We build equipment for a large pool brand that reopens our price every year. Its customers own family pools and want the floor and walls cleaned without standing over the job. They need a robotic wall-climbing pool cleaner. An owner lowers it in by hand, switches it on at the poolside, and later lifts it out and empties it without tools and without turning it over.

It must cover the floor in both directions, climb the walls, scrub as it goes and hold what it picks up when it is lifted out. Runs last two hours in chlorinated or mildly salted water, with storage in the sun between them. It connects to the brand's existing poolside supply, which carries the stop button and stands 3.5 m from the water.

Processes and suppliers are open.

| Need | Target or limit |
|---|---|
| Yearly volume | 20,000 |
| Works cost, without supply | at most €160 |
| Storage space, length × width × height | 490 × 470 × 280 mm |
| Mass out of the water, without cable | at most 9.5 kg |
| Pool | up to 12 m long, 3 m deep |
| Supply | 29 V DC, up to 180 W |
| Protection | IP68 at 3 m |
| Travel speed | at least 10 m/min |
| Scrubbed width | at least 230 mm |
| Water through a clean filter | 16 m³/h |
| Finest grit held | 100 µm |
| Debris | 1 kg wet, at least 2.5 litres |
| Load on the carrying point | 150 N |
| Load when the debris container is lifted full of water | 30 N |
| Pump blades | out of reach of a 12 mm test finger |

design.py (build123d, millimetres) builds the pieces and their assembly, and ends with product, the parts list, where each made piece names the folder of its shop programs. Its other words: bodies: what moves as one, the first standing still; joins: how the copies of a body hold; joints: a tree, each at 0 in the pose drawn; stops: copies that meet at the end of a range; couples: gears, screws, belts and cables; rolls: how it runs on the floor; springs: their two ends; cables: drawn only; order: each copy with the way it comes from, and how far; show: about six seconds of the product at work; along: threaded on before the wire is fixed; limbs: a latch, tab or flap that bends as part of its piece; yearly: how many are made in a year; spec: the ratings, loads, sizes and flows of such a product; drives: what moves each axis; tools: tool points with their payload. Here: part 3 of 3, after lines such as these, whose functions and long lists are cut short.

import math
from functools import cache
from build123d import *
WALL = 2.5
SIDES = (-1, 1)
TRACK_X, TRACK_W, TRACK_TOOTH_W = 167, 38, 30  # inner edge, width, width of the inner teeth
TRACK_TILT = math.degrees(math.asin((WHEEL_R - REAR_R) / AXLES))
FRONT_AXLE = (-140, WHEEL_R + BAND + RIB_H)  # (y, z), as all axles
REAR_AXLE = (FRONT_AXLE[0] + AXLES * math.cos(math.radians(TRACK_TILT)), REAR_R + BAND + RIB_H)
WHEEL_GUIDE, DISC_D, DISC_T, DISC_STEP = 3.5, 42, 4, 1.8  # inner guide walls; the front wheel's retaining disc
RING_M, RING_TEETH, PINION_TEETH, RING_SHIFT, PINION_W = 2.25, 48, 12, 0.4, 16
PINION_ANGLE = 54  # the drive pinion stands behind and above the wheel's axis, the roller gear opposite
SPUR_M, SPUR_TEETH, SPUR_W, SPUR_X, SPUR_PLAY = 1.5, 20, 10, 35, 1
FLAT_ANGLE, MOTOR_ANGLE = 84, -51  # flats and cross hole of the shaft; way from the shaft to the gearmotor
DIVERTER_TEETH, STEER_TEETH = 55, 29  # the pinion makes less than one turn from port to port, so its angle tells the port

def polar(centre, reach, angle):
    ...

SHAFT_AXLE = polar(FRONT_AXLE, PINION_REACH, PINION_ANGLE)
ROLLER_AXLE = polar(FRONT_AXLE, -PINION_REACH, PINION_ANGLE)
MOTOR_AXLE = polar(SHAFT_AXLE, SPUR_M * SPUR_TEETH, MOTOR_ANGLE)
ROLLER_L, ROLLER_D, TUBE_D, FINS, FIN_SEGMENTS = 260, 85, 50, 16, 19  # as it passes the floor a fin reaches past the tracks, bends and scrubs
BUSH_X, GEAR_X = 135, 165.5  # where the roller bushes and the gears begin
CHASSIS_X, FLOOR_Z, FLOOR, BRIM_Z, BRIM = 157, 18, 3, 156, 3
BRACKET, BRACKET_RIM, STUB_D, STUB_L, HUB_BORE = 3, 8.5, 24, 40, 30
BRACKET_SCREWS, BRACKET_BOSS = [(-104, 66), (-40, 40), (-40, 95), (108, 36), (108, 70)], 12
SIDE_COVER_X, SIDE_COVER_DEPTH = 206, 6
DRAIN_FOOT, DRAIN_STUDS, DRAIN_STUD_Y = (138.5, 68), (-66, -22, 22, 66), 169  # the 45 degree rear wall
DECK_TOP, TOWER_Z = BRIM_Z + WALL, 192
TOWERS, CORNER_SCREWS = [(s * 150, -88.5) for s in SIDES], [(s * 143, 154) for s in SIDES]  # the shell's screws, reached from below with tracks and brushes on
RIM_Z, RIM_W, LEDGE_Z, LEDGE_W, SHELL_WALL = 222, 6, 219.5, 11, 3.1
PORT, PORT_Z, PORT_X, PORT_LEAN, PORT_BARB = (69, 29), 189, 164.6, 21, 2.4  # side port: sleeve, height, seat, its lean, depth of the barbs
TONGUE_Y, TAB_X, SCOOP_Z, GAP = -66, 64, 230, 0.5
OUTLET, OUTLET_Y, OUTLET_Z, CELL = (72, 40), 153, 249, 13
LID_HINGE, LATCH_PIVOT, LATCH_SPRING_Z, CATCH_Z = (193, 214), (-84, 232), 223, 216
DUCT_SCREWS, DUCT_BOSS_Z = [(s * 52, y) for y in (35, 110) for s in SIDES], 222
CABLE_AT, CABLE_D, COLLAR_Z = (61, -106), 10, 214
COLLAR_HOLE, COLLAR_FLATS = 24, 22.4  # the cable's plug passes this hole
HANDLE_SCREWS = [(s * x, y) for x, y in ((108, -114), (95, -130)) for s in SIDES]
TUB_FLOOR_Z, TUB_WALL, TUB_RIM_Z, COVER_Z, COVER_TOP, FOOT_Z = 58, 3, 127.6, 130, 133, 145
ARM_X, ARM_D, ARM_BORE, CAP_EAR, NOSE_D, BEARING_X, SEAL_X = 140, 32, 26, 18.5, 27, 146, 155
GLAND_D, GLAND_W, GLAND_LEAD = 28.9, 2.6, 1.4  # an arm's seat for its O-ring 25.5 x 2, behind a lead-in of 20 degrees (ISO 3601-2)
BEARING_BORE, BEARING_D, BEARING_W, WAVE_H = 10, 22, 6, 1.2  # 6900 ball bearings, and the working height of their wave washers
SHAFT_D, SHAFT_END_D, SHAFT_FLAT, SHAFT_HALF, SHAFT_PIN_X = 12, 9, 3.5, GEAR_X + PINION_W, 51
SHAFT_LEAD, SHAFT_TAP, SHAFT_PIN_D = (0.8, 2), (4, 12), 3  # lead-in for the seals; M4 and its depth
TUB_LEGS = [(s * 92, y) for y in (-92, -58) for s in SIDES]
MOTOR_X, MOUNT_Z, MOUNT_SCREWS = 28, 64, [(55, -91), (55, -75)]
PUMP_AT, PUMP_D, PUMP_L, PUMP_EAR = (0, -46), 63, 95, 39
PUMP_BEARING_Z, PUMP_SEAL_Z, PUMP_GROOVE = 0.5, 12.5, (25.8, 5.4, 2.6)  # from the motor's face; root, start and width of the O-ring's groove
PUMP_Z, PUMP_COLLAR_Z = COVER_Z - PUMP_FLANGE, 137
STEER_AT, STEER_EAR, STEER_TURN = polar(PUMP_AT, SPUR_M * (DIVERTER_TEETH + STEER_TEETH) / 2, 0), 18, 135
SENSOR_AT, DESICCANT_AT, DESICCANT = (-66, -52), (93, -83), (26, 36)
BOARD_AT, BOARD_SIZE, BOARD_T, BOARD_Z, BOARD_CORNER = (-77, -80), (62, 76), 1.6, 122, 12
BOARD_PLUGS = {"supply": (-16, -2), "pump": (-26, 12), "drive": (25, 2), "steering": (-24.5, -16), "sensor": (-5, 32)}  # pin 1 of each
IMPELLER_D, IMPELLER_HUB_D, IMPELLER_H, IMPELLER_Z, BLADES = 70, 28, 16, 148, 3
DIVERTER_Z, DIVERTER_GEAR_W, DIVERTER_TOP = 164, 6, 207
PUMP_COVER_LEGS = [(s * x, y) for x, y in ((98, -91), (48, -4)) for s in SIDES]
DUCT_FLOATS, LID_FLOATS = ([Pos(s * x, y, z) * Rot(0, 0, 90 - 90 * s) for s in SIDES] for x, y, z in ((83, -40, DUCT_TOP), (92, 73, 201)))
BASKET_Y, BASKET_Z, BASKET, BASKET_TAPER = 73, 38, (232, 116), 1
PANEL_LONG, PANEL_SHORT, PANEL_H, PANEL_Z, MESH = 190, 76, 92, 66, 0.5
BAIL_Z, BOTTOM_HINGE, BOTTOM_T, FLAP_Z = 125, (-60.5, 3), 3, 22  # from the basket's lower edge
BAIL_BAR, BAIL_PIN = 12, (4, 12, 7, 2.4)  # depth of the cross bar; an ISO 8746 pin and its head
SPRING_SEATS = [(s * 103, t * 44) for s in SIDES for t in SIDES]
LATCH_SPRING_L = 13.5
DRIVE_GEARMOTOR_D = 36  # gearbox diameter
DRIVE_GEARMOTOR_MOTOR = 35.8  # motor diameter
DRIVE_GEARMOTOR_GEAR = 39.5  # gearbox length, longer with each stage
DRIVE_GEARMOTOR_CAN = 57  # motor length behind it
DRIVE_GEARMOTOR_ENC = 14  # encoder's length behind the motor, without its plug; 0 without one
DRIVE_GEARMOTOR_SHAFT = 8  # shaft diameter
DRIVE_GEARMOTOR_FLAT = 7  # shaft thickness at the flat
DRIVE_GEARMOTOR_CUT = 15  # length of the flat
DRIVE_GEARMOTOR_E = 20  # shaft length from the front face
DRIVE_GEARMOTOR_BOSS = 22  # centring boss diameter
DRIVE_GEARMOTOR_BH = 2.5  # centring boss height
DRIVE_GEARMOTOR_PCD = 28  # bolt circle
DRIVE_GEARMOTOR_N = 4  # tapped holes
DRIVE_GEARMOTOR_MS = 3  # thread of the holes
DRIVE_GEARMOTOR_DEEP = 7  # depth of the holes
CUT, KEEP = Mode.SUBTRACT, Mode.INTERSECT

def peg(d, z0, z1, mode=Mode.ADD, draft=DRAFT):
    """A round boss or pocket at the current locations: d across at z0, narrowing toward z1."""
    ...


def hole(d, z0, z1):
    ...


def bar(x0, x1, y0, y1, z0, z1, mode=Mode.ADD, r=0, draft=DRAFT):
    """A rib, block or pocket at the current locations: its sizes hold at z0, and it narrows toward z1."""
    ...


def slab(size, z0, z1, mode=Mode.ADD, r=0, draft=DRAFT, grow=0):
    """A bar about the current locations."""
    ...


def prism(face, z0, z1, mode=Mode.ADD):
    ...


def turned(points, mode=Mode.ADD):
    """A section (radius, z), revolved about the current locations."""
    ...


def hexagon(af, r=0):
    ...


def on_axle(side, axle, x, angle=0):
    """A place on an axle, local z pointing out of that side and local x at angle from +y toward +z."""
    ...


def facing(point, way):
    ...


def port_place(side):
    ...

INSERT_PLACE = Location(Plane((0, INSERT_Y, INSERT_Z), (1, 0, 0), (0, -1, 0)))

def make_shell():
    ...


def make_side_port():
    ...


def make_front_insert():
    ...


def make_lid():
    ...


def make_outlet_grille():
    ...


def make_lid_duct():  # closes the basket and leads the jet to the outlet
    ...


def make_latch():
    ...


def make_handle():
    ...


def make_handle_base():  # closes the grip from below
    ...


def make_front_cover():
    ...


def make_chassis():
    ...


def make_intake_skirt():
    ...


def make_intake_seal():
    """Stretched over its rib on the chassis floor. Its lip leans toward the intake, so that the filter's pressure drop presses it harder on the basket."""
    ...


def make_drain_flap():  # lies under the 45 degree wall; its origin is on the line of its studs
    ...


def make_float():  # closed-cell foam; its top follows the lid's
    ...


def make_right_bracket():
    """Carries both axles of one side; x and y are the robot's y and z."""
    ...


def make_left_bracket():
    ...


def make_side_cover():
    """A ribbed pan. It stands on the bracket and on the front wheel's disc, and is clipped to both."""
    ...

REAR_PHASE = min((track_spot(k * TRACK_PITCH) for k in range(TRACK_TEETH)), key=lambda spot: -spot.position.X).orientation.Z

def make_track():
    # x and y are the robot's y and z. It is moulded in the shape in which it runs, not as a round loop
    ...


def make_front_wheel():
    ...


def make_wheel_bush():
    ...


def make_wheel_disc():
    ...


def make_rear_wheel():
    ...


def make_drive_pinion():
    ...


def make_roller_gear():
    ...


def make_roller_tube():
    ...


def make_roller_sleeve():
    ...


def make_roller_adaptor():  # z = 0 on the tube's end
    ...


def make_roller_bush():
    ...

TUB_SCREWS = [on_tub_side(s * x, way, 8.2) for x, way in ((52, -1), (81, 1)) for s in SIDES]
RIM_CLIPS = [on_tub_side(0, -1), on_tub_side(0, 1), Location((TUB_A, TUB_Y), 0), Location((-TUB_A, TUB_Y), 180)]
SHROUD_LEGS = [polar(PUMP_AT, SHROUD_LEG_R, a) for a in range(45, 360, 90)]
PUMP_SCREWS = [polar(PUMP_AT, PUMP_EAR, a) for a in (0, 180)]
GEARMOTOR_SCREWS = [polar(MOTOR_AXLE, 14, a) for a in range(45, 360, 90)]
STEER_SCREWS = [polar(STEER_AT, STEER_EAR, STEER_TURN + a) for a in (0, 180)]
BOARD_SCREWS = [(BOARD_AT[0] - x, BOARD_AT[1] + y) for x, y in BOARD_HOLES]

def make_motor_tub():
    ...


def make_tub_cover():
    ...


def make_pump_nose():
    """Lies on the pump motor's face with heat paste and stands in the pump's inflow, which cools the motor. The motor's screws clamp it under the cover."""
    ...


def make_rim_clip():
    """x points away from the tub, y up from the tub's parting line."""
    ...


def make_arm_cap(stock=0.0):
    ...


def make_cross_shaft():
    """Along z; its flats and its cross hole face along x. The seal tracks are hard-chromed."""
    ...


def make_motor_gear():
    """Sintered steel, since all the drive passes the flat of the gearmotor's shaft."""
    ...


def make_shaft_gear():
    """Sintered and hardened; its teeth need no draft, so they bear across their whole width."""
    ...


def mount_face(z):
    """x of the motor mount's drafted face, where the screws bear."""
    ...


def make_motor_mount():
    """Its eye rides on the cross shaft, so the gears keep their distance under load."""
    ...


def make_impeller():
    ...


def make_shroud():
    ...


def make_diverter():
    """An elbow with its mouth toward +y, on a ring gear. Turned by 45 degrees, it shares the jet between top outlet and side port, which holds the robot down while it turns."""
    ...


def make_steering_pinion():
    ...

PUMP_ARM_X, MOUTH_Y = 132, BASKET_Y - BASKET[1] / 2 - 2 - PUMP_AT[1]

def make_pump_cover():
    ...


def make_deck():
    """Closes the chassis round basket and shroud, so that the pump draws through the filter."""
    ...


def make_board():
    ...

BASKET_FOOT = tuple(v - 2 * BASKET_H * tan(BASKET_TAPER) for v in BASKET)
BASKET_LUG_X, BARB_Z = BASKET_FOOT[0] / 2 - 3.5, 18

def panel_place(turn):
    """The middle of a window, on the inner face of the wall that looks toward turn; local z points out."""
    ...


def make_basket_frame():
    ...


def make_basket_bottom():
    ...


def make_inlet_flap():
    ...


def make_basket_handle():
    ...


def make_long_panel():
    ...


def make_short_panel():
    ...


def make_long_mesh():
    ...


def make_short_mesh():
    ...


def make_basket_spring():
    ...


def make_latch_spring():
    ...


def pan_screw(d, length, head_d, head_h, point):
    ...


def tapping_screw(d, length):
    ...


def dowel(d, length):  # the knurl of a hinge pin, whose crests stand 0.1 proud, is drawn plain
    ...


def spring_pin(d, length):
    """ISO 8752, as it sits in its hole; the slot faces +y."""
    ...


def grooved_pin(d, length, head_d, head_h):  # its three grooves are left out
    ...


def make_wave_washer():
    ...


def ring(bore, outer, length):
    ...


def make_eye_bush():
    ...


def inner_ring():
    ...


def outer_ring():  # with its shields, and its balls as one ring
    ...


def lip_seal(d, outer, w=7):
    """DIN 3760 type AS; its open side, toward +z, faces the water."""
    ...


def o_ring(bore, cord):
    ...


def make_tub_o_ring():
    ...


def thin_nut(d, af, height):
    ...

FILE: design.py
def make_drive_gearmotor_gearbox():
    with BuildPart() as box:
        with Locations((0, 0, -DRIVE_GEARMOTOR_GEAR / 2)):
            Cylinder(DRIVE_GEARMOTOR_D / 2, DRIVE_GEARMOTOR_GEAR)
        chamfer(box.edges(), 0.4)
        with BuildSketch(Plane.XY.offset(-DRIVE_GEARMOTOR_DEEP - 1), Plane.XY.offset(2 - DRIVE_GEARMOTOR_GEAR)):
            Circle(DRIVE_GEARMOTOR_D / 2)
            Circle(DRIVE_GEARMOTOR_D / 2 - 0.4, mode=Mode.SUBTRACT)
        extrude(amount=0.5, mode=Mode.SUBTRACT)  # joints of front cover, ring gear and motor flange
        with Locations((0, 0, DRIVE_GEARMOTOR_BH / 2)):
            Cylinder(DRIVE_GEARMOTOR_BOSS / 2, DRIVE_GEARMOTOR_BH)
        with PolarLocations(DRIVE_GEARMOTOR_PCD / 2, DRIVE_GEARMOTOR_N, 45):
            Cylinder(DRIVE_GEARMOTOR_MS / 2, 2 * DRIVE_GEARMOTOR_DEEP, mode=Mode.SUBTRACT)
        Cylinder(DRIVE_GEARMOTOR_SHAFT / 2 + 0.1, 2 * DRIVE_GEARMOTOR_DEEP, mode=Mode.SUBTRACT)
    return box.part


def make_drive_gearmotor_motor():
    end = -DRIVE_GEARMOTOR_GEAR - DRIVE_GEARMOTOR_CAN
    with BuildPart() as motor:
        with Locations((0, 0, end + DRIVE_GEARMOTOR_CAN / 2)):
            Cylinder(DRIVE_GEARMOTOR_MOTOR / 2, DRIVE_GEARMOTOR_CAN)
        fillet(motor.edges().group_by(Axis.Z)[0], DRIVE_GEARMOTOR_MOTOR * 0.03)
        with Locations((0, 0, end + DRIVE_GEARMOTOR_CAN * 0.45)):
            Cylinder(DRIVE_GEARMOTOR_MOTOR / 2 + 0.08, DRIVE_GEARMOTOR_CAN * 0.6)  # flux ring rolled round the can
        if DRIVE_GEARMOTOR_ENC:
            with Locations((0, 0, end - DRIVE_GEARMOTOR_ENC / 2)):
                Cylinder(DRIVE_GEARMOTOR_MOTOR * 0.45, DRIVE_GEARMOTOR_ENC)  # encoder under its cap
            with Locations((0, -DRIVE_GEARMOTOR_MOTOR * 0.2, end - DRIVE_GEARMOTOR_ENC - 2)):
                Box(15, 5, 5)  # six-way plug
            with Locations((0, -DRIVE_GEARMOTOR_MOTOR * 0.2, end - DRIVE_GEARMOTOR_ENC - 3)):
                Box(13, 3.6, 4, mode=Mode.SUBTRACT)
        else:
            with Locations((0, 0, end - 1)):
                Cylinder(DRIVE_GEARMOTOR_MOTOR * 0.16, 2)  # rear bearing
            with Locations((DRIVE_GEARMOTOR_MOTOR * 0.33, 0, end - 2.5), (-DRIVE_GEARMOTOR_MOTOR * 0.33, 0, end - 2.5)):
                Box(0.5, DRIVE_GEARMOTOR_MOTOR * 0.09, 7)  # terminals
    return motor.part


def make_drive_gearmotor_shaft():
    with BuildPart() as shaft:
        with Locations((0, 0, (DRIVE_GEARMOTOR_E - DRIVE_GEARMOTOR_DEEP) / 2)):
            Cylinder(DRIVE_GEARMOTOR_SHAFT / 2, DRIVE_GEARMOTOR_E + DRIVE_GEARMOTOR_DEEP)
        chamfer(shaft.edges().group_by(Axis.Z)[-1], 0.4)
        with Locations((DRIVE_GEARMOTOR_FLAT, 0, DRIVE_GEARMOTOR_E - DRIVE_GEARMOTOR_CUT / 2)):
            Box(DRIVE_GEARMOTOR_SHAFT, DRIVE_GEARMOTOR_SHAFT, DRIVE_GEARMOTOR_CUT, mode=Mode.SUBTRACT)  # the flat
    return shaft.part


def motor_shaft(d, inside, length, flat, flat_l, thread=0):
    with BuildPart() as shaft:
        peg(d, -inside, length, draft=0)
        chamfer(shaft.edges().group_by(Axis.Z)[-1], 0.4)
        bar(flat, d, -d, d, length - flat_l, length, CUT, draft=0)
        if thread:
            hole(thread, length - 12, length)
    return shaft.part


PUMP_SHAFT_L = IMPELLER_Z + 13 - PUMP_Z


def make_pump_motor_shaft():
    """The bearing sits on a step, and passes clear over the seal's track."""
    step = PUMP_BEARING_Z + BEARING_W
    with BuildPart() as shaft:
        add(motor_shaft(8, 12, PUMP_SHAFT_L, 3, 13, 4))
        turned([(0, -12), (BEARING_BORE / 2, -12), (BEARING_BORE / 2, step), (4, step + 2), (0, step + 2)])
    return shaft.part


def eared_motor(d, length, ear, shaft_d, step):
    """A can that hangs from a flange with two ears, at z = 0."""
    with BuildPart() as motor:
        turned([(0, 0), (d / 2, 0), (d / 2, -step), (d / 2 - 0.4, -step), (d / 2 - 0.4, 14 - length), (d / 2, 14 - length), (d / 2, 2 - length), (d / 2 - 2, -length), (0, -length)])
        slab((2 * ear + 9, 9), 0, -3, r=4.4, draft=0)
        with PolarLocations(ear, 2):
            hole(3.9, 0, -3)
        hole(shaft_d + 0.2, 0, -12)
    return motor.part


def make_clog_sensor():
    with BuildPart() as sensor:
        prism(hexagon(27), 0, 14)
        peg(12, 0, -14, draft=0)
        peg(16, 14, 18, draft=0)
        hole(3, -14, 6)
    return sensor.part


def make_cable_socket():
    with BuildPart() as socket:
        turned([(0, -13), (10, -13), (10, 0), (14, 0), (14, 3), (9, 3), (9, 18), (7, 18), (7, 7), (0, 7)])
        bar(-1.5, 1.5, 5.5, 7.5, 7, 18, draft=0)  # key
    return socket.part


def make_cable_plug():
    with BuildPart() as plug:
        turned([(0, 7), (6.9, 7), (6.9, 18), (9, 18), (9, 5), (10.7, 5), (10.7, 22), (8.5, 22), (8.5, 34), (6.5, 44), (0, 44)])
        bar(-1.7, 1.7, 5.3, 7, 7, 18, CUT, draft=0)
        with PolarLocations(10, 4):  # notches for a slotted tube key
            slab((2.4, 4), 22, 19, CUT, draft=0)
    return plug.part


def make_cable_collar():
    """Two hinged halves with ridges that bite into the cable; flats keep it from twisting."""
    neck, bore = COLLAR_HOLE / 2 - 0.05, CABLE_D / 2
    ridges = [point for z in (3, -2, -7) for point in ((bore + 0.3, z + 1), (bore - 0.5, z), (bore + 0.3, z - 1))]
    with BuildPart() as collar:
        turned([(bore + 0.3, -10), (neck - 1, -10), (neck + 0.8, -WALL - 1), (neck + 0.8, -WALL), (neck, -WALL), (neck, 0), (15, 0), (15, 3, 1.5), (8.5, 4.5), (7, 7), (bore + 0.3, 7), *ridges])
        for side in SIDES:
            bar(side * (COLLAR_FLATS / 2 - 0.05), side * 15, -15, 15, -10, 0, CUT, draft=0)
        bar(-15, 15, -0.15, 0.15, -10, 0, CUT, draft=0)
        bar(-15, 0, -0.15, 0.15, 0, 7, CUT, draft=0)
    return collar.part


def make_desiccant():
    with BuildPart() as bag:
        Box(*DESICCANT, 11, align=(Align.CENTER, Align.CENTER, Align.MIN))
        fillet(bag.edges(), 4)
    return bag.part


# ---------------------------------------------------------------- assembly

UPSIDE_DOWN = Rot(180, 0, 0)
BASKET_AT = Pos(0, BASKET_Y, BASKET_Z)
DRAIN_AT = Pos(0, DRAIN_STUD_Y, DRAIN_FOOT[1] + DRAIN_STUD_Y - DRAIN_FOOT[0])
BOARD_PLACE = Pos(*BOARD_AT, BOARD_Z) * Rot(0, 180, 0)
SENSOR_Z, SOCKET_Z = TUB_FLOOR_Z + TUB_WALL + 1.2, BRIM_Z + 1.2  # each on a 1.5 mm gasket, squeezed by a fifth
WHEEL_BUSH_X, TUBE_END_X, GEAR_END_X = CHASSIS_X + BRACKET, ROLLER_L / 2, GEAR_X + PINION_W + WALL

if __name__ == "__main__":
    screw, long_screw, small_screw = tapping_screw(4.2, 13), tapping_screw(4.2, 16), tapping_screw(3.5, 13)
    m4_screw, m3_screw = pan_screw(4, 12, 8, 3.1, 0.5), pan_screw(3, 8, 5.6, 2.4, 0.4)
    track, front_wheel, rear_wheel, side_cover, port = make_track(), make_front_wheel(), make_rear_wheel(), make_side_cover(), make_side_port()
    wheel_bush, wheel_disc, pinion, cap, clip, block = make_wheel_bush(), make_wheel_disc(), make_drive_pinion(), make_arm_cap(), make_rim_clip(), make_float()
    inner_race, outer_race, wave_washer = inner_ring(), outer_ring(), make_wave_washer()
    tube, sleeve, adaptor, roller_bush = make_roller_tube(), make_roller_sleeve(), make_roller_adaptor(), make_roller_bush()
    long_panel, short_panel, long_mesh, short_mesh = make_long_panel(), make_short_panel(), make_long_mesh(), make_short_mesh()
    rollers = ((ROLLER_AXLE, PINION_ANGLE + 180), (REAR_AXLE, REAR_PHASE))
    assembly = Compound(children=[
        Pos() * make_chassis(),  # Chassis-1
        Pos() * make_shell(),  # Shell-1
        Pos() * make_front_cover(),  # Front cover-1
        Pos() * make_handle(),  # Handle-1
        Pos(0, 0, RIM_Z) * make_handle_base(),  # Handle base-1
        *[Pos(*p, LEDGE_Z - 4) * UPSIDE_DOWN * long_screw for p in HANDLE_SCREWS],  # Handle screw
        *[Pos(*p, z - BRIM) * UPSIDE_DOWN * long_screw for places, z in ((TOWERS, TOWER_Z), (CORNER_SCREWS, BRIM_Z)) for p in places],  # Shell screw
        *[port_place(s) * port for s in SIDES],  # Side port
        INSERT_PLACE * make_front_insert(),  # Front insert-1
        Pos(*CABLE_AT, COLLAR_Z) * make_cable_collar(),  # Cable collar-1
        Pos() * make_lid(),  # Lid-1
        Pos() * make_lid_duct(),  # Lid duct-1
        Pos(0, OUTLET_Y, OUTLET_Z - WALL - 3) * make_outlet_grille(),  # Outlet grille-1
        *[Pos(*p, DUCT_BOSS_Z - WALL) * UPSIDE_DOWN * screw for p in DUCT_SCREWS],  # Duct screw
        on_axle(1, LID_HINGE, -32.5) * dowel(4, 65),  # Hinge pin-1
        Pos(0, *LATCH_PIVOT) * make_latch(),  # Latch-1
        on_axle(1, LATCH_PIVOT, -27.5) * dowel(3, 55),  # Latch pin-1
        facing((0, TONGUE_Y + GAP, LATCH_SPRING_Z), (0, -1, 0)) * make_latch_spring(),  # Latch spring-1
        Pos(0, BASKET_Y, FLOOR_Z) * make_intake_skirt(),  # Intake skirt-1
        Pos(0, BASKET_Y, FLOOR_Z + FLOOR) * make_intake_seal(),  # Intake seal-1
        DRAIN_AT * make_drain_flap(),  # Drain flap-1
        *[place * block for place in DUCT_FLOATS + LID_FLOATS],  # Float
        on_axle(-1, (0, 0), CHASSIS_X, 180) * make_left_bracket(),  # Left bracket-1
        on_axle(1, (0, 0), CHASSIS_X) * make_right_bracket(),  # Right bracket-1
        *[on_axle(s, p, CHASSIS_X + BRACKET_BOSS + WALL) * screw for s in SIDES for p in BRACKET_SCREWS],  # Bracket screw
        *[on_axle(s, FRONT_AXLE, SIDE_COVER_X, -TRACK_TILT) * side_cover for s in SIDES],  # Side cover

        *[on_axle(1, (0, 0), s * (TRACK_X + TRACK_W / 2)) * track for s in SIDES],  # Track
        *[on_axle(s, FRONT_AXLE, TRACK_X, PINION_ANGLE) * front_wheel for s in SIDES],  # Front wheel
        *[on_axle(s, FRONT_AXLE, WHEEL_BUSH_X, 90) * wheel_bush for s in SIDES],  # Wheel bush
        *[on_axle(s, FRONT_AXLE, CHASSIS_X + STUB_L) * wheel_disc for s in SIDES],  # Wheel disc
        *[on_axle(s, FRONT_AXLE, CHASSIS_X + STUB_L + DISC_T) * tapping_screw(4.8, 16) for s in SIDES],  # Wheel screw
        *[on_axle(s, REAR_AXLE, TRACK_X, REAR_PHASE) * rear_wheel for s in SIDES],  # Rear wheel
        *[on_axle(s, REAR_AXLE, GEAR_END_X) * screw for s in SIDES],  # Rear wheel screw
        *[on_axle(1, axle, 0, angle) * tube for axle, angle in rollers],  # Roller tube
        *[on_axle(1, axle, 0, 180 / FINS) * sleeve for axle, _ in rollers],  # Roller sleeve
        *[on_axle(s, axle, TUBE_END_X, angle) * adaptor for axle, angle in rollers for s in SIDES],  # Roller adaptor
        *[on_axle(s, axle, BUSH_X) * roller_bush for axle, _ in rollers for s in SIDES],  # Roller bush
        on_axle(-1, ROLLER_AXLE, GEAR_X, PINION_ANGLE + 180) * make_roller_gear(),  # Roller gear-1
        on_axle(-1, ROLLER_AXLE, GEAR_END_X) * screw,  # Roller gear screw-1
        Pos() * make_motor_tub(),  # Motor tub-1
        *[Pos(*p, FLOOR_Z) * UPSIDE_DOWN * screw for p in TUB_LEGS],  # Leg screw
        Pos() * make_tub_cover(),  # Tub cover-1
        Pos(0, 0, (TUB_RIM_Z + COVER_Z) / 2) * make_tub_o_ring(),  # Tub O-ring-1
        *[Pos(0, 0, COVER_TOP) * p * screw for p in TUB_SCREWS],  # Cover screw
        *[Pos(0, 0, SHAFT_AXLE[1]) * p * Rot(90, 0, 0) * clip for p in RIM_CLIPS],  # Rim clip
        *[on_axle(s, SHAFT_AXLE, ARM_X, 90) * cap for s in SIDES],  # Arm cap
        *[on_axle(s, SHAFT_AXLE, ARM_X - GLAND_LEAD - GLAND_W / 2) * o_ring(25.5, 2) for s in SIDES],  # Cap O-ring
        *[on_axle(s, polar(SHAFT_AXLE, CAP_EAR, a), ARM_X + 3) * small_screw for s in SIDES for a in (90, 270)],  # Cap screw
        *[on_axle(s, SHAFT_AXLE, BEARING_X) * inner_race for s in SIDES],  # Shaft bearing inner
        *[on_axle(s, SHAFT_AXLE, BEARING_X) * outer_race for s in SIDES],  # Shaft bearing outer
        *[place * wave_washer for place in (*[on_axle(s, SHAFT_AXLE, BEARING_X + BEARING_W) for s in SIDES], Pos(*PUMP_AT, PUMP_Z + PUMP_BEARING_Z + BEARING_W))],  # Wave washer
        *[on_axle(s, SHAFT_AXLE, SEAL_X) * lip_seal(SHAFT_END_D, 22) for s in SIDES],  # Shaft seal
        on_axle(1, SHAFT_AXLE, 0, FLAT_ANGLE) * make_cross_shaft(),  # Cross shaft-1
        on_axle(1, SHAFT_AXLE, SPUR_X, FLAT_ANGLE) * make_shaft_gear(),  # Shaft gear-1
        on_axle(1, SHAFT_AXLE, SHAFT_PIN_X, FLAT_ANGLE) * facing((-9, 0, 0), (1, 0, 0)) * spring_pin(SHAFT_PIN_D, 18),  # Gear pin-1
        *[on_axle(s, SHAFT_AXLE, GEAR_X, FLAT_ANGLE) * pinion for s in SIDES],  # Drive pinion
        *[on_axle(s, SHAFT_AXLE, GEAR_END_X) * m4_screw for s in SIDES],  # Pinion screw
        Pos() * make_motor_mount(),  # Motor mount-1
        on_axle(1, SHAFT_AXLE, mount_face(SHAFT_AXLE[1] - 10)) * make_eye_bush(),  # Eye bush-1
        *[Pos(*p, MOUNT_Z + 3) * small_screw for p in MOUNT_SCREWS],  # Mount screw
        on_axle(1, MOTOR_AXLE, MOTOR_X) * make_drive_gearmotor_gearbox(),  # Drive gearbox-1
        on_axle(1, MOTOR_AXLE, MOTOR_X) * make_drive_gearmotor_motor(),  # Drive motor-1
        on_axle(1, MOTOR_AXLE, MOTOR_X, MOTOR_ANGLE + 180) * make_drive_gearmotor_shaft(),  # Drive gearmotor shaft-1
        *[on_axle(1, p, mount_face(p[1])) * m3_screw for p in GEARMOTOR_SCREWS],  # Gearmotor screw
        on_axle(1, MOTOR_AXLE, SPUR_X, MOTOR_ANGLE + 180) * make_motor_gear(),  # Motor gear-1
        Pos(*PUMP_AT, PUMP_Z) * eared_motor(PUMP_D, PUMP_L, PUMP_EAR, BEARING_BORE, 10),  # Pump motor-1
        Pos(*PUMP_AT, PUMP_Z) * make_pump_motor_shaft(),  # Pump motor shaft-1
        *[Pos(*p, z - 3) * UPSIDE_DOWN * small_screw for places, z in ((PUMP_SCREWS, PUMP_Z), (STEER_SCREWS, COVER_Z)) for p in places],  # Motor screw
        Pos(*PUMP_AT, PUMP_Z) * make_pump_nose(),  # Pump nose-1
        Pos(*PUMP_AT, PUMP_Z + PUMP_GROOVE[1] + PUMP_GROOVE[2] / 2) * o_ring(25.5, 2),  # Nose O-ring-1
        Pos(*PUMP_AT, PUMP_Z + PUMP_BEARING_Z) * inner_race,  # Pump bearing inner-1
        Pos(*PUMP_AT, PUMP_Z + PUMP_BEARING_Z) * outer_race,  # Pump bearing outer-1
        Pos(*PUMP_AT, PUMP_Z + PUMP_SEAL_Z) * lip_seal(8, 22),  # Pump seal-1
        Pos(*PUMP_AT, IMPELLER_Z) * make_impeller(),  # Impeller-1
        Pos(*PUMP_AT, IMPELLER_Z + IMPELLER_H) * m4_screw,  # Impeller screw-1
        Pos(*PUMP_AT, FOOT_Z) * make_shroud(),  # Shroud-1
        *[Pos(*p, FOOT_Z + WALL) * screw for p in SHROUD_LEGS],  # Shroud screw
        Pos() * make_deck(),  # Deck-1
        Pos(*PUMP_AT, DIVERTER_Z) * make_diverter(),  # Diverter-1
        Pos(*PUMP_AT) * make_pump_cover(),  # Pump cover-1
        *[Pos(*p, DECK_TOP + WALL) * long_screw for p in PUMP_COVER_LEGS],  # Pump cover screw
        Pos(*STEER_AT, COVER_Z) * Rot(0, 0, STEER_TURN) * eared_motor(25, 64, STEER_EAR, 6, 23),  # Steering gearmotor-1
        Pos(*STEER_AT, COVER_Z) * motor_shaft(6, 12, DIVERTER_Z + DIVERTER_GEAR_W - WALL - COVER_Z, 2.5, 13),  # Steering gearmotor shaft-1
        Pos(*STEER_AT, COVER_TOP) * lip_seal(6, 16),  # Steering seal-1
        Pos(*STEER_AT, DIVERTER_Z) * make_steering_pinion(),  # Steering pinion-1
        BOARD_PLACE * make_board(),  # Board-1
        *[Pos(*p, BOARD_Z - BOARD_T) * UPSIDE_DOWN * tapping_screw(2.9, 9.5) for p in BOARD_SCREWS],  # Board screw
        Pos(*SENSOR_AT, SENSOR_Z) * make_clog_sensor(),  # Clog sensor-1
        Pos(*SENSOR_AT, SENSOR_Z - 1.35) * ring(12, 22, 1.5),  # Sensor gasket-1
        Pos(*SENSOR_AT, TUB_FLOOR_Z - 6) * thin_nut(12, 18, 6),  # Sensor nut-1
        Pos(*DESICCANT_AT, TUB_FLOOR_Z + TUB_WALL) * make_desiccant(),  # Desiccant-1
        Pos(*CABLE_AT, SOCKET_Z) * make_cable_socket(),  # Cable socket-1
        Pos(*CABLE_AT, SOCKET_Z - 1.35) * ring(20, 28, 1.5),  # Socket gasket-1
        Pos(*CABLE_AT, BRIM_Z - 8) * thin_nut(20, 25, 5),  # Socket nut-1
        Pos(*CABLE_AT, SOCKET_Z) * make_cable_plug(),  # Cable plug-1
        BASKET_AT * make_basket_frame(),  # Basket frame-1
        *[BASKET_AT * panel_place(turn) * long_panel for turn in (90, 270)],  # Long panel
        *[BASKET_AT * panel_place(turn) * short_panel for turn in (0, 180)],  # Short panel
        *[BASKET_AT * panel_place(turn) * long_mesh for turn in (90, 270)],  # Long filter mesh
        *[BASKET_AT * panel_place(turn) * short_mesh for turn in (0, 180)],  # Short filter mesh
        BASKET_AT * make_basket_bottom(),  # Basket bottom-1
        BASKET_AT * Pos(0, 0, FLAP_Z) * make_inlet_flap(),  # Inlet flap-1
        *[BASKET_AT * on_axle(s, BOTTOM_HINGE, BASKET_LUG_X - 4.5) * dowel(3, 8) for s in SIDES],  # Bottom pin
        BASKET_AT * Pos(0, 0, BAIL_Z) * make_basket_handle(),  # Basket handle-1
        *[BASKET_AT * on_axle(s, (0, BAIL_Z), BASKET[0] / 2 + 0.2) * grooved_pin(*BAIL_PIN) for s in SIDES],  # Basket handle pin
        *[Pos(x, BASKET_Y + y, FLOOR_Z + FLOOR) * make_basket_spring() for x, y in SPRING_SEATS],  # Basket spring
    ])


# ---------------------------------------------------------------- product

WHITE, BLUE, GREY, DARK, PALE, BLACK = "#f2f5f5 plastic", "#2b9cf0 plastic", "#66727c plastic", "#3b4147 plastic", "#dfe4e6 plastic", "#1c1e20 plastic"
POM, FILLED = "acetal (POM)", "PP-GF30"
MADE = {
    "Chassis": ("PP", DARK), "Shell": ("ASA", WHITE), "Front cover": ("ASA", BLUE), "Handle": ("ASA", GREY), "Handle base": ("ASA", GREY),
    "Side port": ("ASA", BLUE), "Front insert": ("ASA", DARK), "Lid": ("ASA", BLUE), "Lid duct": ("ASA", DARK), "Outlet grille": ("ASA", BLUE), "Latch": (POM, GREY),
    "Latch spring": ("stainless steel 316", "stainless steel"), "Basket spring": ("stainless steel 316", "stainless steel"),
    "Intake skirt": ("TPE", "black rubber"), "Intake seal": ("TPE", "black rubber"), "Drain flap": ("rubber EPDM", "black rubber"), "Float": ("foam", "white foam"),
    "Left bracket": (FILLED, DARK), "Right bracket": (FILLED, DARK), "Side cover": ("ASA", GREY), "Track": ("TPU", PALE),
    "Front wheel": ("HDPE", GREY), "Wheel bush": (POM, WHITE), "Wheel disc": (POM, GREY), "Rear wheel": (POM, GREY),
    "Roller tube": ("PVC", GREY), "Roller sleeve": ("TPE", PALE), "Roller adaptor": (POM, DARK), "Roller bush": ("HDPE", WHITE), "Roller gear": (POM, WHITE),
    "Motor tub": (FILLED, BLACK), "Tub cover": (FILLED, BLACK), "Rim clip": (POM, WHITE), "Arm cap": (FILLED, BLACK),
    "Cross shaft": ("stainless steel 316", "stainless steel"), "Shaft gear": ("sintered steel", "steel"), "Drive pinion": (POM, WHITE), "Motor mount": (FILLED, BLACK), "Motor gear": ("sintered steel", "steel"),
    "Pump nose": ("brass CW617N", "brass"), "Impeller": ("PA6-GF30", BLACK), "Shroud": ("PP", WHITE), "Diverter": (POM, WHITE), "Pump cover": ("PP", BLACK), "Steering pinion": ("PBT-GF30", WHITE), "Deck": (FILLED, BLACK),
    "Board": ("FR4", "green"), "Basket frame": ("PP", DARK), "Long panel": ("PP", DARK), "Short panel": ("PP", DARK),
    "Long filter mesh": ("fabric", "white fabric"), "Short filter mesh": ("fabric", "white fabric"), "Basket bottom": ("PP", DARK), "Inlet flap": ("rubber EPDM", "black rubber"), "Basket handle": (FILLED, WHITE),
}
pieces = {name: {"folder": name.lower().replace(" ", "_"), "material": material, "finish": finish} for name, (material, finish) in MADE.items()}


def thread(male, d, pitch, z0, z1, at=(0, 0)):
    return {"male": male, "d": d, "pitch": pitch, "from": [*at, z0], "to": [*at, z1]}


def buy(names, what, **more):
    pieces.update({name: {"bought": what, **more} for name in names.split(", ")})


A4 = {"material": "stainless steel 316", "finish": "stainless steel"}
RUBBER = {"material": "rubber NBR", "finish": "black rubber"}
NYLON = {"material": "PA6", "finish": BLACK}
DRIVE_MOTOR = "planetary gear motor 36 mm, 24 V, 110 rpm, 1.5 N m, encoder"
PUMP_MOTOR = "brushed DC motor 63 x 95, 24 V, 75 W, 2800 rpm, 0.25 N m, 4.2 A, thermal cut-out, eared flange, stepped stainless shaft 10 and 8 mm, hard-chromed"
STEER_MOTOR = "spur gear motor 25 mm, 24 V, 60 rpm, 0.35 N m, 0.3 A, Hall angle sensor, eared flange, 6 mm stainless shaft"
buy("Handle screw, Shell screw, Pump cover screw", "TAPPING 4.2x16", **A4)
buy("Duct screw, Bracket screw, Rear wheel screw, Roller gear screw, Leg screw, Cover screw, Shroud screw", "TAPPING 4.2x13", **A4)
buy("Cap screw, Mount screw, Motor screw", "TAPPING 3.5x13", **A4)
buy("Wheel screw", "TAPPING 4.8x16", **A4)
buy("Board screw", "TAPPING 2.9x9.5", **A4)
buy("Pinion screw, Impeller screw", "ISO7045 M4x12", **A4)  # with a nylon locking patch
buy("Gearmotor screw", "ISO7045 M3x8", **A4)  # with a nylon locking patch
buy("Gear pin", "slotted spring pin ISO 8752 3 x 18, heavy duty, stainless", material="stainless spring steel 301", finish="stainless steel", grams=0.6, flexible=True)  # 3.3 to 3.5 across when free
for name, d, length, grams in (("Hinge pin", 4, 65, 6.5), ("Latch pin", 3, 55, 3), ("Bottom pin", 3, 8, 0.4)):
    buy(name, f"hinge pin {d} x {length}, one end knurled to {d + 0.2:g}", grams=grams, **A4)
buy("Basket handle pin", "grooved pin 4 x 12, round head, stainless, ISO 8746", grams=1.6, **A4)
buy("Eye bush", "flanged plain bush 12 x 14 x 9, flange 20, plastic", material="PA6", finish=DARK, grams=0.8)
buy("Shaft bearing inner, Shaft bearing outer, Pump bearing inner, Pump bearing outer", "BEARING 6900")
buy("Wave washer", "wave spring washer for bearing 608, 21.6 x 17.8 x 0.3, 30 N, stainless", material="stainless spring steel 301", finish="stainless steel", grams=0.3, flexible=True)  # 2.06 high when free; a 6900 has the same outer ring
for name, size, grams in (("Shaft seal", "9 x 22 x 7", 4.8), ("Pump seal", "8 x 22 x 7", 5), ("Steering seal", "6 x 16 x 7", 2.5)):  # packed with grease between the lips
    buy(name, f"rotary shaft seal {size}, twin lip, pressure type for 2 bar at 3000 rpm, nbr, stainless spring", grams=grams, **RUBBER)
buy("Cap O-ring, Nose O-ring", "ORING 25.5x2", **RUBBER)
buy("Tub O-ring", "O-ring 195 x 3, nbr, 50 Shore A, laid in an oval groove", grams=5.5, **RUBBER)
buy("Sensor gasket", "flat sealing washer 12 x 22 x 1.5, nbr", grams=0.5, **RUBBER)
buy("Socket gasket", "flat sealing washer 20 x 28 x 1.5, nbr", grams=0.6, **RUBBER)
buy("Drive motor", DRIVE_MOTOR, material="zinc steel", finish="grey zinc steel", grams=227)
buy("Drive gearbox", DRIVE_MOTOR, material="steel and zinc", finish="steel", grams=181.7, threads=[thread(False, 3, 0.5, 0, -7, polar((0, 0), 14, a)) for a in range(45, 360, 90)])
buy("Drive gearmotor shaft", DRIVE_MOTOR, material="steel C45", finish="steel", grams=11)
buy("Pump motor", PUMP_MOTOR, material="zinc steel", finish="blackened steel", grams=1050)
buy("Pump motor shaft", PUMP_MOTOR, grams=20, threads=[thread(False, 4, 0.7, PUMP_SHAFT_L, PUMP_SHAFT_L - 12)], **A4)
buy("Steering gearmotor", STEER_MOTOR, material="zinc steel", finish="steel", grams=105)
buy("Steering gearmotor shaft", STEER_MOTOR, grams=10, **A4)
buy("Clog sensor", "pressure sensor with EPDM diaphragm, 3.3 V, M12 x 1.75 port", grams=14, threads=[thread(True, 12, 1.75, 0, -14)], **NYLON)
buy("Sensor nut", "ISO4035 M12", **A4)
buy("Cable socket", "panel socket M20, 3 pins, keyed, IP68, 10 A", grams=14, threads=[thread(True, 20, 1.5, 0, -13), thread(True, 18, 1, 3, 18)], **NYLON)
buy("Socket nut", "lock nut M20 x 1.5, nylon", grams=1.5, threads=[thread(False, 20, 1.5, 0, 5)], **NYLON)
buy("Cable plug", "cable plug with coupling nut, 3 pins, keyed, IP68, 10 A, moulded on 18 m of floating cable", grams=18, threads=[thread(False, 18, 1, 5, 18)], **NYLON)
buy("Cable collar", f"strain relief bushing in two hinged halves, hole {COLLAR_HOLE} x {COLLAR_FLATS}, round cord {CABLE_D}, holds 150 N", grams=6, **NYLON)
buy("Desiccant", "silica gel bag 10 g", material="paper", finish="#c9a26b paper", grams=10)
pieces["Basket spring"]["flexible"] = True  # its end coil is sprung over the peg
pieces["Cross shaft"]["threads"] = [thread(False, 4, 0.7, s * SHAFT_HALF, s * (SHAFT_HALF - 12)) for s in SIDES]


def copies(*names):
    """"Track 2" gives Track-1 and Track-2, "Track" gives Track-1."""
    counted = [name.rsplit(" ", 1) if name[-1].isdigit() else (name, 1) for name in names]
    return [f"{name}-{k + 1}" for name, count in counted for k in range(int(count))]


def put(what, way=None, travel=None, **more):
    return {"put": [what] if isinstance(what, str) else what, **({"from": way, "travel": travel} if way else {}), **more}


def group(name, *steps):
    return {"group": name, "steps": list(steps)}


def each_side(name, travel, per_side=1, first=1):
    """The left copies from the left, then the right ones from the right."""
    return [put([f"{name}-{first + k * per_side + i}" for i in range(per_side)], way, travel) for k, way in enumerate((LEFT, RIGHT))]


def hinge(name, on, moves, at, axis=(1, 0, 0), **more):
    return {"name": name, "type": "hinge", "on": on, "moves": moves, "at": list(at), "axis": list(axis), **more}


def geared(follows, drive, ratio, follower, driver):
    return {"follows": follows, "drive": drive, "ratio": ratio, "between": [follower, driver]}


def cable(d, finish, *points):
    return {"d": d, "finish": finish, "through": [["frame", list(p[:3]), *[list(way) for way in p[3:]]] for p in points]}


def service_loop(centre, radius, start, turn, z0, z1):
    """Slack that lies coiled in the tub: from the angle start it turns through turn and sinks from z0 to z1."""
    steps = abs(turn) // 45
    return [(*polar(centre, radius, start + turn * k / steps), z0 + (z1 - z0) * k / steps) for k in range(steps + 1)]


def at_plug(name, x, y, height):
    """Where a lead leaves its plug on the board: x and y from pin 1, height over the board's face."""
    return BOARD_AT[0] - BOARD_PLUGS[name][0] - x, BOARD_AT[1] + BOARD_PLUGS[name][1] + y, BOARD_Z - BOARD_T - height


UP, DOWN, LEFT, RIGHT, FRONT, REAR = [0, 0, 1], [0, 0, -1], [-1, 0, 0], [1, 0, 0], [0, -1, 0], [0, 1, 0]
LID_OPEN, LATCH_OPEN, BASKET_OUT, CATCH_OPEN = 100, 16, 310, 5.5
ROLLER_PARTS = [[f"Roller tube-{k}", f"Roller sleeve-{k}", f"Roller adaptor-{2 * k - 1}", f"Roller adaptor-{2 * k}"] for k in (1, 2)]

bodies = {
    "frame": ["Chassis-1"],
    "drive rotor": copies("Drive gearmotor shaft", "Motor gear"),
    "cross shaft": copies("Cross shaft", "Shaft gear", "Gear pin", "Drive pinion 2", "Pinion screw 2", "Shaft bearing inner 2"),
    "left wheel": ["Front wheel-1"],
    "right wheel": ["Front wheel-2"],
    "front roller": ROLLER_PARTS[0] + copies("Roller gear", "Roller gear screw"),
    "rear axle": ROLLER_PARTS[1] + copies("Rear wheel 2", "Rear wheel screw 2"),
    "impeller": copies("Pump motor shaft", "Pump bearing inner", "Impeller", "Impeller screw"),
    "steering rotor": copies("Steering gearmotor shaft", "Steering pinion"),
    "diverter": ["Diverter-1"],
    "lid": copies("Lid", "Lid duct", "Outlet grille", "Duct screw 4", "Hinge pin", "Latch spring") + ["Float-3", "Float-4"],
    "latch": copies("Latch", "Latch pin"),
    "basket": copies("Basket frame", "Long panel 2", "Short panel 2", "Long filter mesh 2", "Short filter mesh 2"),
    "basket handle": copies("Basket handle", "Basket handle pin 2"),
    "basket bottom": copies("Basket bottom", "Inlet flap", "Bottom pin 2"),
}

joins = [
    *[[copy, "Shell-1", "snap"] for copy in copies("Side port 2")],
    ["Front insert-1", "Shell-1", "glue"],  # solvent cement
    ["Hinge pin-1", "Lid-1", "press"], ["Latch pin-1", "Latch-1", "press"], ["Cable collar-1", "Front cover-1", "snap"],
    ["Intake skirt-1", "Chassis-1", "snap"], ["Intake seal-1", "Chassis-1", "press"], ["Drain flap-1", "Chassis-1", "snap"],
    *[[copy, "Chassis-1", "clamp"] for copy in copies("Basket spring 4")],
    *[[copy, "Motor tub-1", "snap"] for copy in copies("Rim clip 4")],
    ["Eye bush-1", "Motor mount-1", "press"], ["Gear pin-1", "Cross shaft-1", "press"],
    ["Motor gear-1", "Drive gearmotor shaft-1", "glue"],  # retaining compound; the flat carries the torque
    ["Steering pinion-1", "Steering gearmotor shaft-1", "press"], ["Pump bearing inner-1", "Pump motor shaft-1", "press"],
    ["Pump seal-1", "Pump nose-1", "press"], ["Steering seal-1", "Tub cover-1", "press"],
    *[[copy, "Basket frame-1", "snap"] for copy in copies("Long panel 2", "Short panel 2")],
    ["Inlet flap-1", "Basket bottom-1", "snap"],
]
for k, bracket in ((1, "Left bracket-1"), (2, "Right bracket-1")):
    joins += [
        [f"Float-{k}", "Pump cover-1", "press"], [f"Float-{k + 2}", "Lid duct-1", "press"],
        [f"Side cover-{k}", bracket, "snap"], [f"Side cover-{k}", f"Wheel disc-{k}", "snap"], [f"Roller bush-{k}", bracket, "press"], [f"Roller bush-{k + 2}", bracket, "press"],
        [f"Shaft seal-{k}", f"Arm cap-{k}", "press"], [f"Shaft bearing inner-{k}", "Cross shaft-1", "press"],
        *[[copy, f"Roller tube-{k}", "press"] for copy in ROLLER_PARTS[k - 1][1:]],
        [f"Long panel-{k}", f"Long filter mesh-{k}", "overmould"], [f"Short panel-{k}", f"Short filter mesh-{k}", "overmould"],
        [f"Bottom pin-{k}", "Basket bottom-1", "press"], [f"Basket handle pin-{k}", "Basket handle-1", "press"],
    ]

LID_UP = {"latch": LATCH_OPEN, "lid": LID_OPEN}
joints = [
    hinge("drive", "frame", "drive rotor", (MOTOR_X, *MOTOR_AXLE)),
    hinge("cross shaft", "frame", "cross shaft", (0, *SHAFT_AXLE)),
    hinge("left wheel", "frame", "left wheel", (-TRACK_X - TRACK_W / 2, *FRONT_AXLE)),
    hinge("right wheel", "frame", "right wheel", (TRACK_X + TRACK_W / 2, *FRONT_AXLE)),
    hinge("front roller", "frame", "front roller", (0, *ROLLER_AXLE)),
    hinge("rear axle", "frame", "rear axle", (0, *REAR_AXLE)),
    hinge("impeller", "frame", "impeller", (*PUMP_AT, IMPELLER_Z), UP),  # its left-hand blades lift the water when it turns anticlockwise, seen from above, which tightens its screw
    hinge("diverter", "frame", "diverter", (*PUMP_AT, DIVERTER_Z), UP, range=[-90, 90]),
    hinge("steering rotor", "frame", "steering rotor", (*STEER_AT, DIVERTER_Z), UP),
    hinge("lid", "frame", "lid", (0, *LID_HINGE), LEFT, range=[0, LID_OPEN], after={"latch": LATCH_OPEN}, holds_by=["Latch-1", "Front cover-1"]),
    hinge("latch", "lid", "latch", (0, *LATCH_PIVOT), range=[0, LATCH_OPEN]),
    # The lid holds the basket down on its four springs, 40 N in all. With the lid open they lift it 10 mm; here it stays seated
    {"name": "basket", "type": "slide", "on": "frame", "moves": "basket", "at": [0, BASKET_Y, BASKET_Z], "axis": UP, "range": [0, BASKET_OUT], "after": LID_UP, "comes_out": True, "holds_by": "hand"},
    hinge("basket handle", "basket", "basket handle", (0, BASKET_Y, BASKET_Z + BAIL_Z), range=[0, 180], after=LID_UP, holds_by="hand"),
    hinge("basket bottom", "basket", "basket bottom", (0, BASKET_Y + BOTTOM_HINGE[0], BASKET_Z + BOTTOM_HINGE[1]), LEFT, range=[0, 100],
          after={**LID_UP, "basket": BASKET_OUT, "bottom catch": CATCH_OPEN}, holds_by=["Basket bottom-1", "Basket frame-1"]),
]

roller_groups = [group(name, put(tube), put(sleeve, RIGHT, ROLLER_L + 5), put(left, LEFT, 30), put(right, RIGHT, 30))
                 for name, (tube, sleeve, left, right) in zip(("front brush", "rear brush"), ROLLER_PARTS)]
cap_groups = [group(f"arm cap {k}", put(f"Arm cap-{k}"), put(f"Wave washer-{k}", inward, 25), put(f"Cap O-ring-{k}", inward, 12)) for k, inward in ((1, RIGHT), (2, LEFT))]
bracket_groups = [group(f"bracket {k}", put(bracket), put([f"Roller bush-{k}", f"Roller bush-{k + 2}"], inward, 35)) for k, bracket, inward in ((1, "Left bracket-1", RIGHT), (2, "Right bracket-1", LEFT))]
PANELS = (("Long", 1, FRONT), ("Long", 2, REAR), ("Short", 1, LEFT), ("Short", 2, RIGHT))
panel_groups = [group(f"{size} panel {k}", put(f"{size} filter mesh-{k}"), put(f"{size} panel-{k}", [-v for v in way], 10)) for size, k, way in PANELS]


def hook_on(copy, place):
    """A rim clip is hooked behind the cover's bead and swung down until it snaps under the tub's lug."""
    x, y = (round(v, 3) for v in polar((0, 0), 1, place.orientation.Z))
    return put(copy, [x, y, 0.8], 20, turn={"at": [place.position.X - 1.6 * x, place.position.Y - 1.6 * y, COVER_TOP + 0.1], "axis": [y, -x, 0], "angle": 18})


order = [
    group("drive motor", put("Motor mount-1"), put("Eye bush-1", RIGHT, 15), put(copies("Drive gearbox", "Drive motor", "Drive gearmotor shaft"), LEFT, 30), put(copies("Gearmotor screw 4"), RIGHT, 40), put("Motor gear-1", RIGHT, 40)),
    *cap_groups,
    # Each bearing is pressed on by its inner ring before its housing comes; each seal goes in last, over a fitting sleeve
    group("pump", put(copies("Pump motor", "Pump motor shaft")), put(copies("Pump bearing outer", "Pump bearing inner"), UP, 40), put("Wave washer-3", UP, 35),
          put("Pump nose-1", UP, 40), put("Nose O-ring-1", UP, 35), put("Pump seal-1", UP, 30)),
    group("tub lid", put("Tub cover-1"), put("@pump", DOWN, 45), put(copies("Steering gearmotor", "Steering gearmotor shaft"), DOWN, 50), put(copies("Motor screw 4"), DOWN, 110), put("Steering seal-1", UP, 40),
          put("Socket gasket-1", UP, 20), put("Cable socket-1", UP, 30), put("Socket nut-1", DOWN, 40), put("Board-1", DOWN, 100), put(copies("Board screw 4"), DOWN, 20), put("Tub O-ring-1", DOWN, 100)),
    group("motor unit", put("Motor tub-1"), put("Sensor gasket-1", UP, 80), put("Clog sensor-1", UP, 90), put("Sensor nut-1", DOWN, 40),
          put("@drive motor", UP, 80), put(copies("Mount screw 2"), UP, 80), put("Shaft gear-1", path=[[0, *polar((0, 0), -6, MOTOR_ANGLE)], [0, 0, 50]]), put("Cross shaft-1", RIGHT, 330),
          put("Gear pin-1", [0, *[round(v, 3) for v in polar((0, 0), 1, FLAT_ANGLE)]], 40),
          *[put([f"Shaft bearing outer-{k}", f"Shaft bearing inner-{k}"], way, 40) for k, way in ((1, LEFT), (2, RIGHT))],
          put("@arm cap 1", LEFT, 55), put("@arm cap 2", RIGHT, 55), *each_side("Cap screw", 55, 2), *each_side("Shaft seal", 30),
          put("Desiccant-1", UP, 80), put("@tub lid", UP, 100), put(copies("Cover screw 4"), UP, 35),
          *[hook_on(copy, place) for copy, place in zip(copies("Rim clip 4"), RIM_CLIPS)],
          put("Impeller-1", UP, 20), put("Impeller screw-1", UP, 20), put("Shroud-1", UP, 30), put(copies("Shroud screw 4"), UP, 35)),
    group("grip", put("Handle-1"), put("Handle base-1", DOWN, 10)),
    group("top", put("Shell-1"), put("Front insert-1", FRONT, 30), put("Front cover-1", UP, 40), put("@grip", UP, 25), put(copies("Handle screw 4"), DOWN, 130)),
    *roller_groups, *bracket_groups, *panel_groups,
    group("basket", put("Basket frame-1"), *[put(f"@{size} panel {k}", path=[[20 * v for v in way], [0, 0, 130]]) for size, k, way in PANELS],
          put("Basket handle-1", UP, 20), *each_side("Basket handle pin", 15),
          put("Basket bottom-1", DOWN, 30), *each_side("Bottom pin", 15), put("Inlet flap-1", path=[[0, 0, 60], [0, -15, 0], [0, 0, 60]])),
    group("duct", put("Lid duct-1"), put(["Float-3", "Float-4"], UP, 45)),
    group("lid", put("Lid-1"), put("Outlet grille-1", DOWN, 40), put("@duct", DOWN, 40), put(copies("Duct screw 4"), DOWN, 65),
          put("Latch spring-1", FRONT, 30), put("Latch-1", FRONT, 30), put("Latch pin-1", RIGHT, 180)),
    put("Chassis-1"), put("Intake skirt-1", DOWN, 15), put("Drain flap-1", DOWN, 100), put(copies("Intake seal", "Basket spring 4"), UP, 140),
    put("@motor unit", UP, 140), put(copies("Leg screw 4"), DOWN, 20), put("Deck-1", UP, 50),
    put("Steering pinion-1", UP, 20), put("Diverter-1", UP, 20), put("Pump cover-1", UP, 70), put(copies("Pump cover screw 4"), UP, 80), put(copies("Float 2"), UP, 20),
    put("@top", UP, 120), put(copies("Shell screw 4"), DOWN, 200), *each_side("Side port", 55),
    put("Cable plug-1", UP, 90), put("Cable collar-1", UP, 45),  # the plug goes through the front cover; the collar is folded round the cable and pushed in after it
    put("@bracket 1", LEFT, 60), put("@front brush", RIGHT, 400), put("@rear brush", RIGHT, 400), put("@bracket 2", RIGHT, 60), *each_side("Bracket screw", 40, len(BRACKET_SCREWS)),
    *each_side("Drive pinion", 40), *each_side("Pinion screw", 30), put("Roller gear-1", LEFT, 40), put("Roller gear screw-1", LEFT, 30),
    *each_side("Wheel bush", 45), *each_side("Front wheel", 45), *each_side("Wheel disc", 15), *each_side("Wheel screw", 25),
    *each_side("Rear wheel", 45), *each_side("Rear wheel screw", 40),
    put(copies("Track 2"), in_place="wound"),
    *each_side("Side cover", 50),
    put("@basket", UP, BASKET_OUT + 10), put("@lid", UP, 90, turn={"at": [0, LATCH_PIVOT[0] + 2, LATCH_PIVOT[1] + 9], "axis": RIGHT, "angle": 10}), put("Hinge pin-1", RIGHT, 230),
]

# Rails. 29 V, 6.2 A from the poolside supply, whose button stops the robot: floating cable, plug, socket, supply lead, J1, fuse F1 (8 A).
#   5 V, 50 mA from U1 on the board: gate driver and encoder. 3.3 V, 25 mA from U2: controller, shunt amplifier, inertial sensor, angle sensor and clog sensor.
# Pump motor, 24 V by pulse width, 4.2 A: MOSFET Q1 with shunt, amplifier U8 and flyback diode, J2, pump lead. The controller's comparator ends each pulse at 8.4 A;
#   that peak flows only while the motor is slow and the pulses are short, and the controller keeps the supply's mean under 6.2 A.
#   C1 and C13, rated 2 A each, carry the ripple of 2.4 A at most. The controller stops the motors at 70 C on the board.
# Drive gearmotor, 24 V, 1.3 A, limited to 2 A: bridge U5, J3, drive lead, which also carries its encoder.
# Steering gearmotor, 24 V, 0.3 A, limited to 1 A: bridge U6, J4, steering lead, which also carries its angle sensor.
# Clog sensor: J5, sensor lead. It is read just before and after the pump starts, so depth and warmth drop out.
# Drive lead and sensor lead have slack, and are plugged in while the cover is held 120 mm over the tub.
# The third core of the floating cable carries the supply's programme to the controller.
# The floating cable is drawn for its first half metre, without its swivel and the supply
cables = [
    cable(CABLE_D, "#1d66b8 rubber", (*CABLE_AT, SOCKET_Z + 44, UP), (*CABLE_AT, COLLAR_Z + 10, UP), (61, -101, 290), (70, -104, 395), (95, -113, 505), (120, -116, 595), (135, -110, 660), (145, -92, 750)),
    cable(4.5, "black rubber", (*CABLE_AT, SOCKET_Z - 13, DOWN), (61, -99, 123), (50, -86, 112), (7, -83, 113), (*at_plug("supply", -15, -4, 4.5), LEFT)),
    cable(4, "black rubber", (*at_plug("pump", 0, 2, 11), DOWN), (-46, -63, 94), (-29.3, -57, 88, RIGHT)),
    cable(4, "black rubber", (*at_plug("drive", 0, 6.25, 7), DOWN), (-97, -78, 95), *service_loop((-91, -63), 16, 300, 540, 88, 78), (-106, -86, 73), (MOTOR_X - 115, MOTOR_AXLE[0], MOTOR_AXLE[1] - 7.2, RIGHT)),
    cable(3, "black rubber", (STEER_AT[0], STEER_AT[1] - 12.3, 72, FRONT), (64, -71, 79), (64, -79, 100), (53, -87, 117), (25, -95, 119), (*at_plug("steering", -6.3, -4, 2.5), LEFT)),
    cable(2.8, "black rubber", (*at_plug("sensor", 2, 0, 6), DOWN), (-72, -38, 101), *service_loop((-63, -46), 19, 60, -405, 101, 97), (-56, -55, 95), (*SENSOR_AT, SENSOR_Z + 18, DOWN)),
]

product = {
    "name": "Filtrite robotic pool cleaner", "yearly": 20000, "pieces": pieces, "bodies": bodies, "joins": joins, "joints": joints,
    "drives": [
        {"joint": "drive", "by": copies("Drive gearbox", "Drive gearmotor shaft"), "rated": 1.5, "peak": 2.4, "speed": 660},
        {"joint": "impeller", "by": copies("Pump motor", "Pump motor shaft"), "rated": 0.25, "peak": 0.5, "speed": 16800},
        {"joint": "diverter", "by": copies("Steering gearmotor", "Steering gearmotor shaft"), "rated": 0.6, "peak": 1.5, "speed": 190},
    ],
    "couples": [
        geared("cross shaft", "drive", -1, "Shaft gear-1", "Motor gear-1"),
        geared("left wheel", "cross shaft", PINION_TEETH / RING_TEETH, "Front wheel-1", "Drive pinion-1"),
        geared("right wheel", "cross shaft", PINION_TEETH / RING_TEETH, "Front wheel-2", "Drive pinion-2"),
        geared("front roller", "left wheel", RING_TEETH / PINION_TEETH, "Roller gear-1", "Front wheel-1"),
        {"follows": "rear axle", "drive": "left wheel", "between": ["Rear wheel-1", "Front wheel-1"], "belt": "Track-1"},
        {"follows": "rear axle", "drive": "right wheel", "between": ["Rear wheel-2", "Front wheel-2"], "belt": "Track-2"},
        geared("steering rotor", "diverter", -DIVERTER_TEETH / STEER_TEETH, "Steering pinion-1", "Diverter-1"),
    ],
    "rolls": {"along": FRONT, "wheels": [["rear axle", "Roller sleeve-2"]], "driven_by": "rear axle"},
    "stops": [
        {"joint": "lid", "at": 0, "between": ["Lid-1", "Shell-1"]}, {"joint": "lid", "at": LID_OPEN, "between": ["Lid-1", "Shell-1"]},
        {"joint": "latch", "at": 0, "between": ["Latch-1", "Lid-1"]}, {"joint": "latch", "at": LATCH_OPEN, "between": ["Latch-1", "Lid-1"]},
        *[{"joint": "basket handle", "at": at, "between": ["Basket handle-1", "Basket frame-1"]} for at in (0, 180)],
        *[{"joint": "basket bottom", "at": at, "between": ["Basket bottom-1", "Basket frame-1"]} for at in (0, 100)],
    ],
    "limbs": [
        {"name": "bottom catch", "of": "Basket bottom-1", "box": [[-13, BASKET_FOOT[1] / 2 + 0.3, 0], [13, BASKET_FOOT[1] / 2 + 4, BARB_Z + 10]], "at": [0, BASKET_Y + BASKET_FOOT[1] / 2 + 1.6, BASKET_Z], "axis": LEFT, "range": [0, CATCH_OPEN]},
        {"name": "inlet valve", "of": "Inlet flap-1", "box": [[-90, -19, -1], [90, 20, 3]], "at": [0, BASKET_Y - 19, BASKET_Z + FLAP_Z + 0.75], "axis": RIGHT, "range": [0, 60]},
        {"name": "drain valve", "of": "Drain flap-1", "box": [[-81, -27, -30], [81, -4, 0]], "at": [0, DRAIN_STUD_Y - 4, DRAIN_AT.position.Z - 5], "axis": RIGHT, "range": [0, 6]},
    ],
    "springs": [
        {"copy": "Latch spring-1", "from": ["lid", [0, TONGUE_Y + GAP, LATCH_SPRING_Z]], "to": ["latch", [0, TONGUE_Y + GAP - LATCH_SPRING_L, LATCH_SPRING_Z]]},
    ],
    "cables": cables, "order": order,
    "tools": [{"on": "Basket bottom-1", "at": [0, BASKET_Y, BASKET_Z], "payload_kg": 1}],
    "show": [
        {"move": {"drive": -1080, "impeller": 2880}, "seconds": 2, "steady": True},
        {"move": {"diverter": 90, "impeller": 4320}, "seconds": 0.8},
        {"move": {"drive": 0, "impeller": 7200, "diverter": -90}, "seconds": 2, "steady": True},
        {"move": {"diverter": 0, "latch": LATCH_OPEN}, "seconds": 0.4},
        {"move": {"lid": LID_OPEN}, "seconds": 0.8},
        {"move": {"basket handle": 90}, "seconds": 0.4},
        {"move": {"basket": 150}, "seconds": 0.8},
    ],
    "spec": {
        "size": [420, 440, 250], "grams": 7500, "volts": 29, "watts": 180, "ip": 68,
        "loads": [
            {"on": "Handle-1", "newtons": 150, "way": UP}, {"on": "Basket handle-1", "newtons": 30, "way": UP},  # lifted full of water
            {"joint": "cross shaft", "newton_metres": 1.5}, {"joint": "lid", "newtons": 34},  # a push on the open lid that tips the robot
            {"in": "Motor tub-1", "bar": 0.3},  # the leak test; in use 3 m of water press as hard from outside
        ],
        "flows": [
            {"of": "water", "bar": 0.05, "in": [0, BASKET_Y, FLOOR_Z + 2], "out": [0, BASKET_Y, BASKET_Z + PANEL_Z], "open": {"inlet valve": 60}, "bore": 18},
            *[{"of": "water", "bar": 0.05, "in": [0, PUMP_AT[1] - 25, IMPELLER_Z - 3], "out": out, "open": {"diverter": angle}, "bore": 10}
              for angle, out in ((0, [0, OUTLET_Y, OUTLET_Z - 10]), (90, [-PUMP_ARM_X, PUMP_AT[1], PORT_Z]), (-90, [PUMP_ARM_X, PUMP_AT[1], PORT_Z]))],
        ],
    },
}
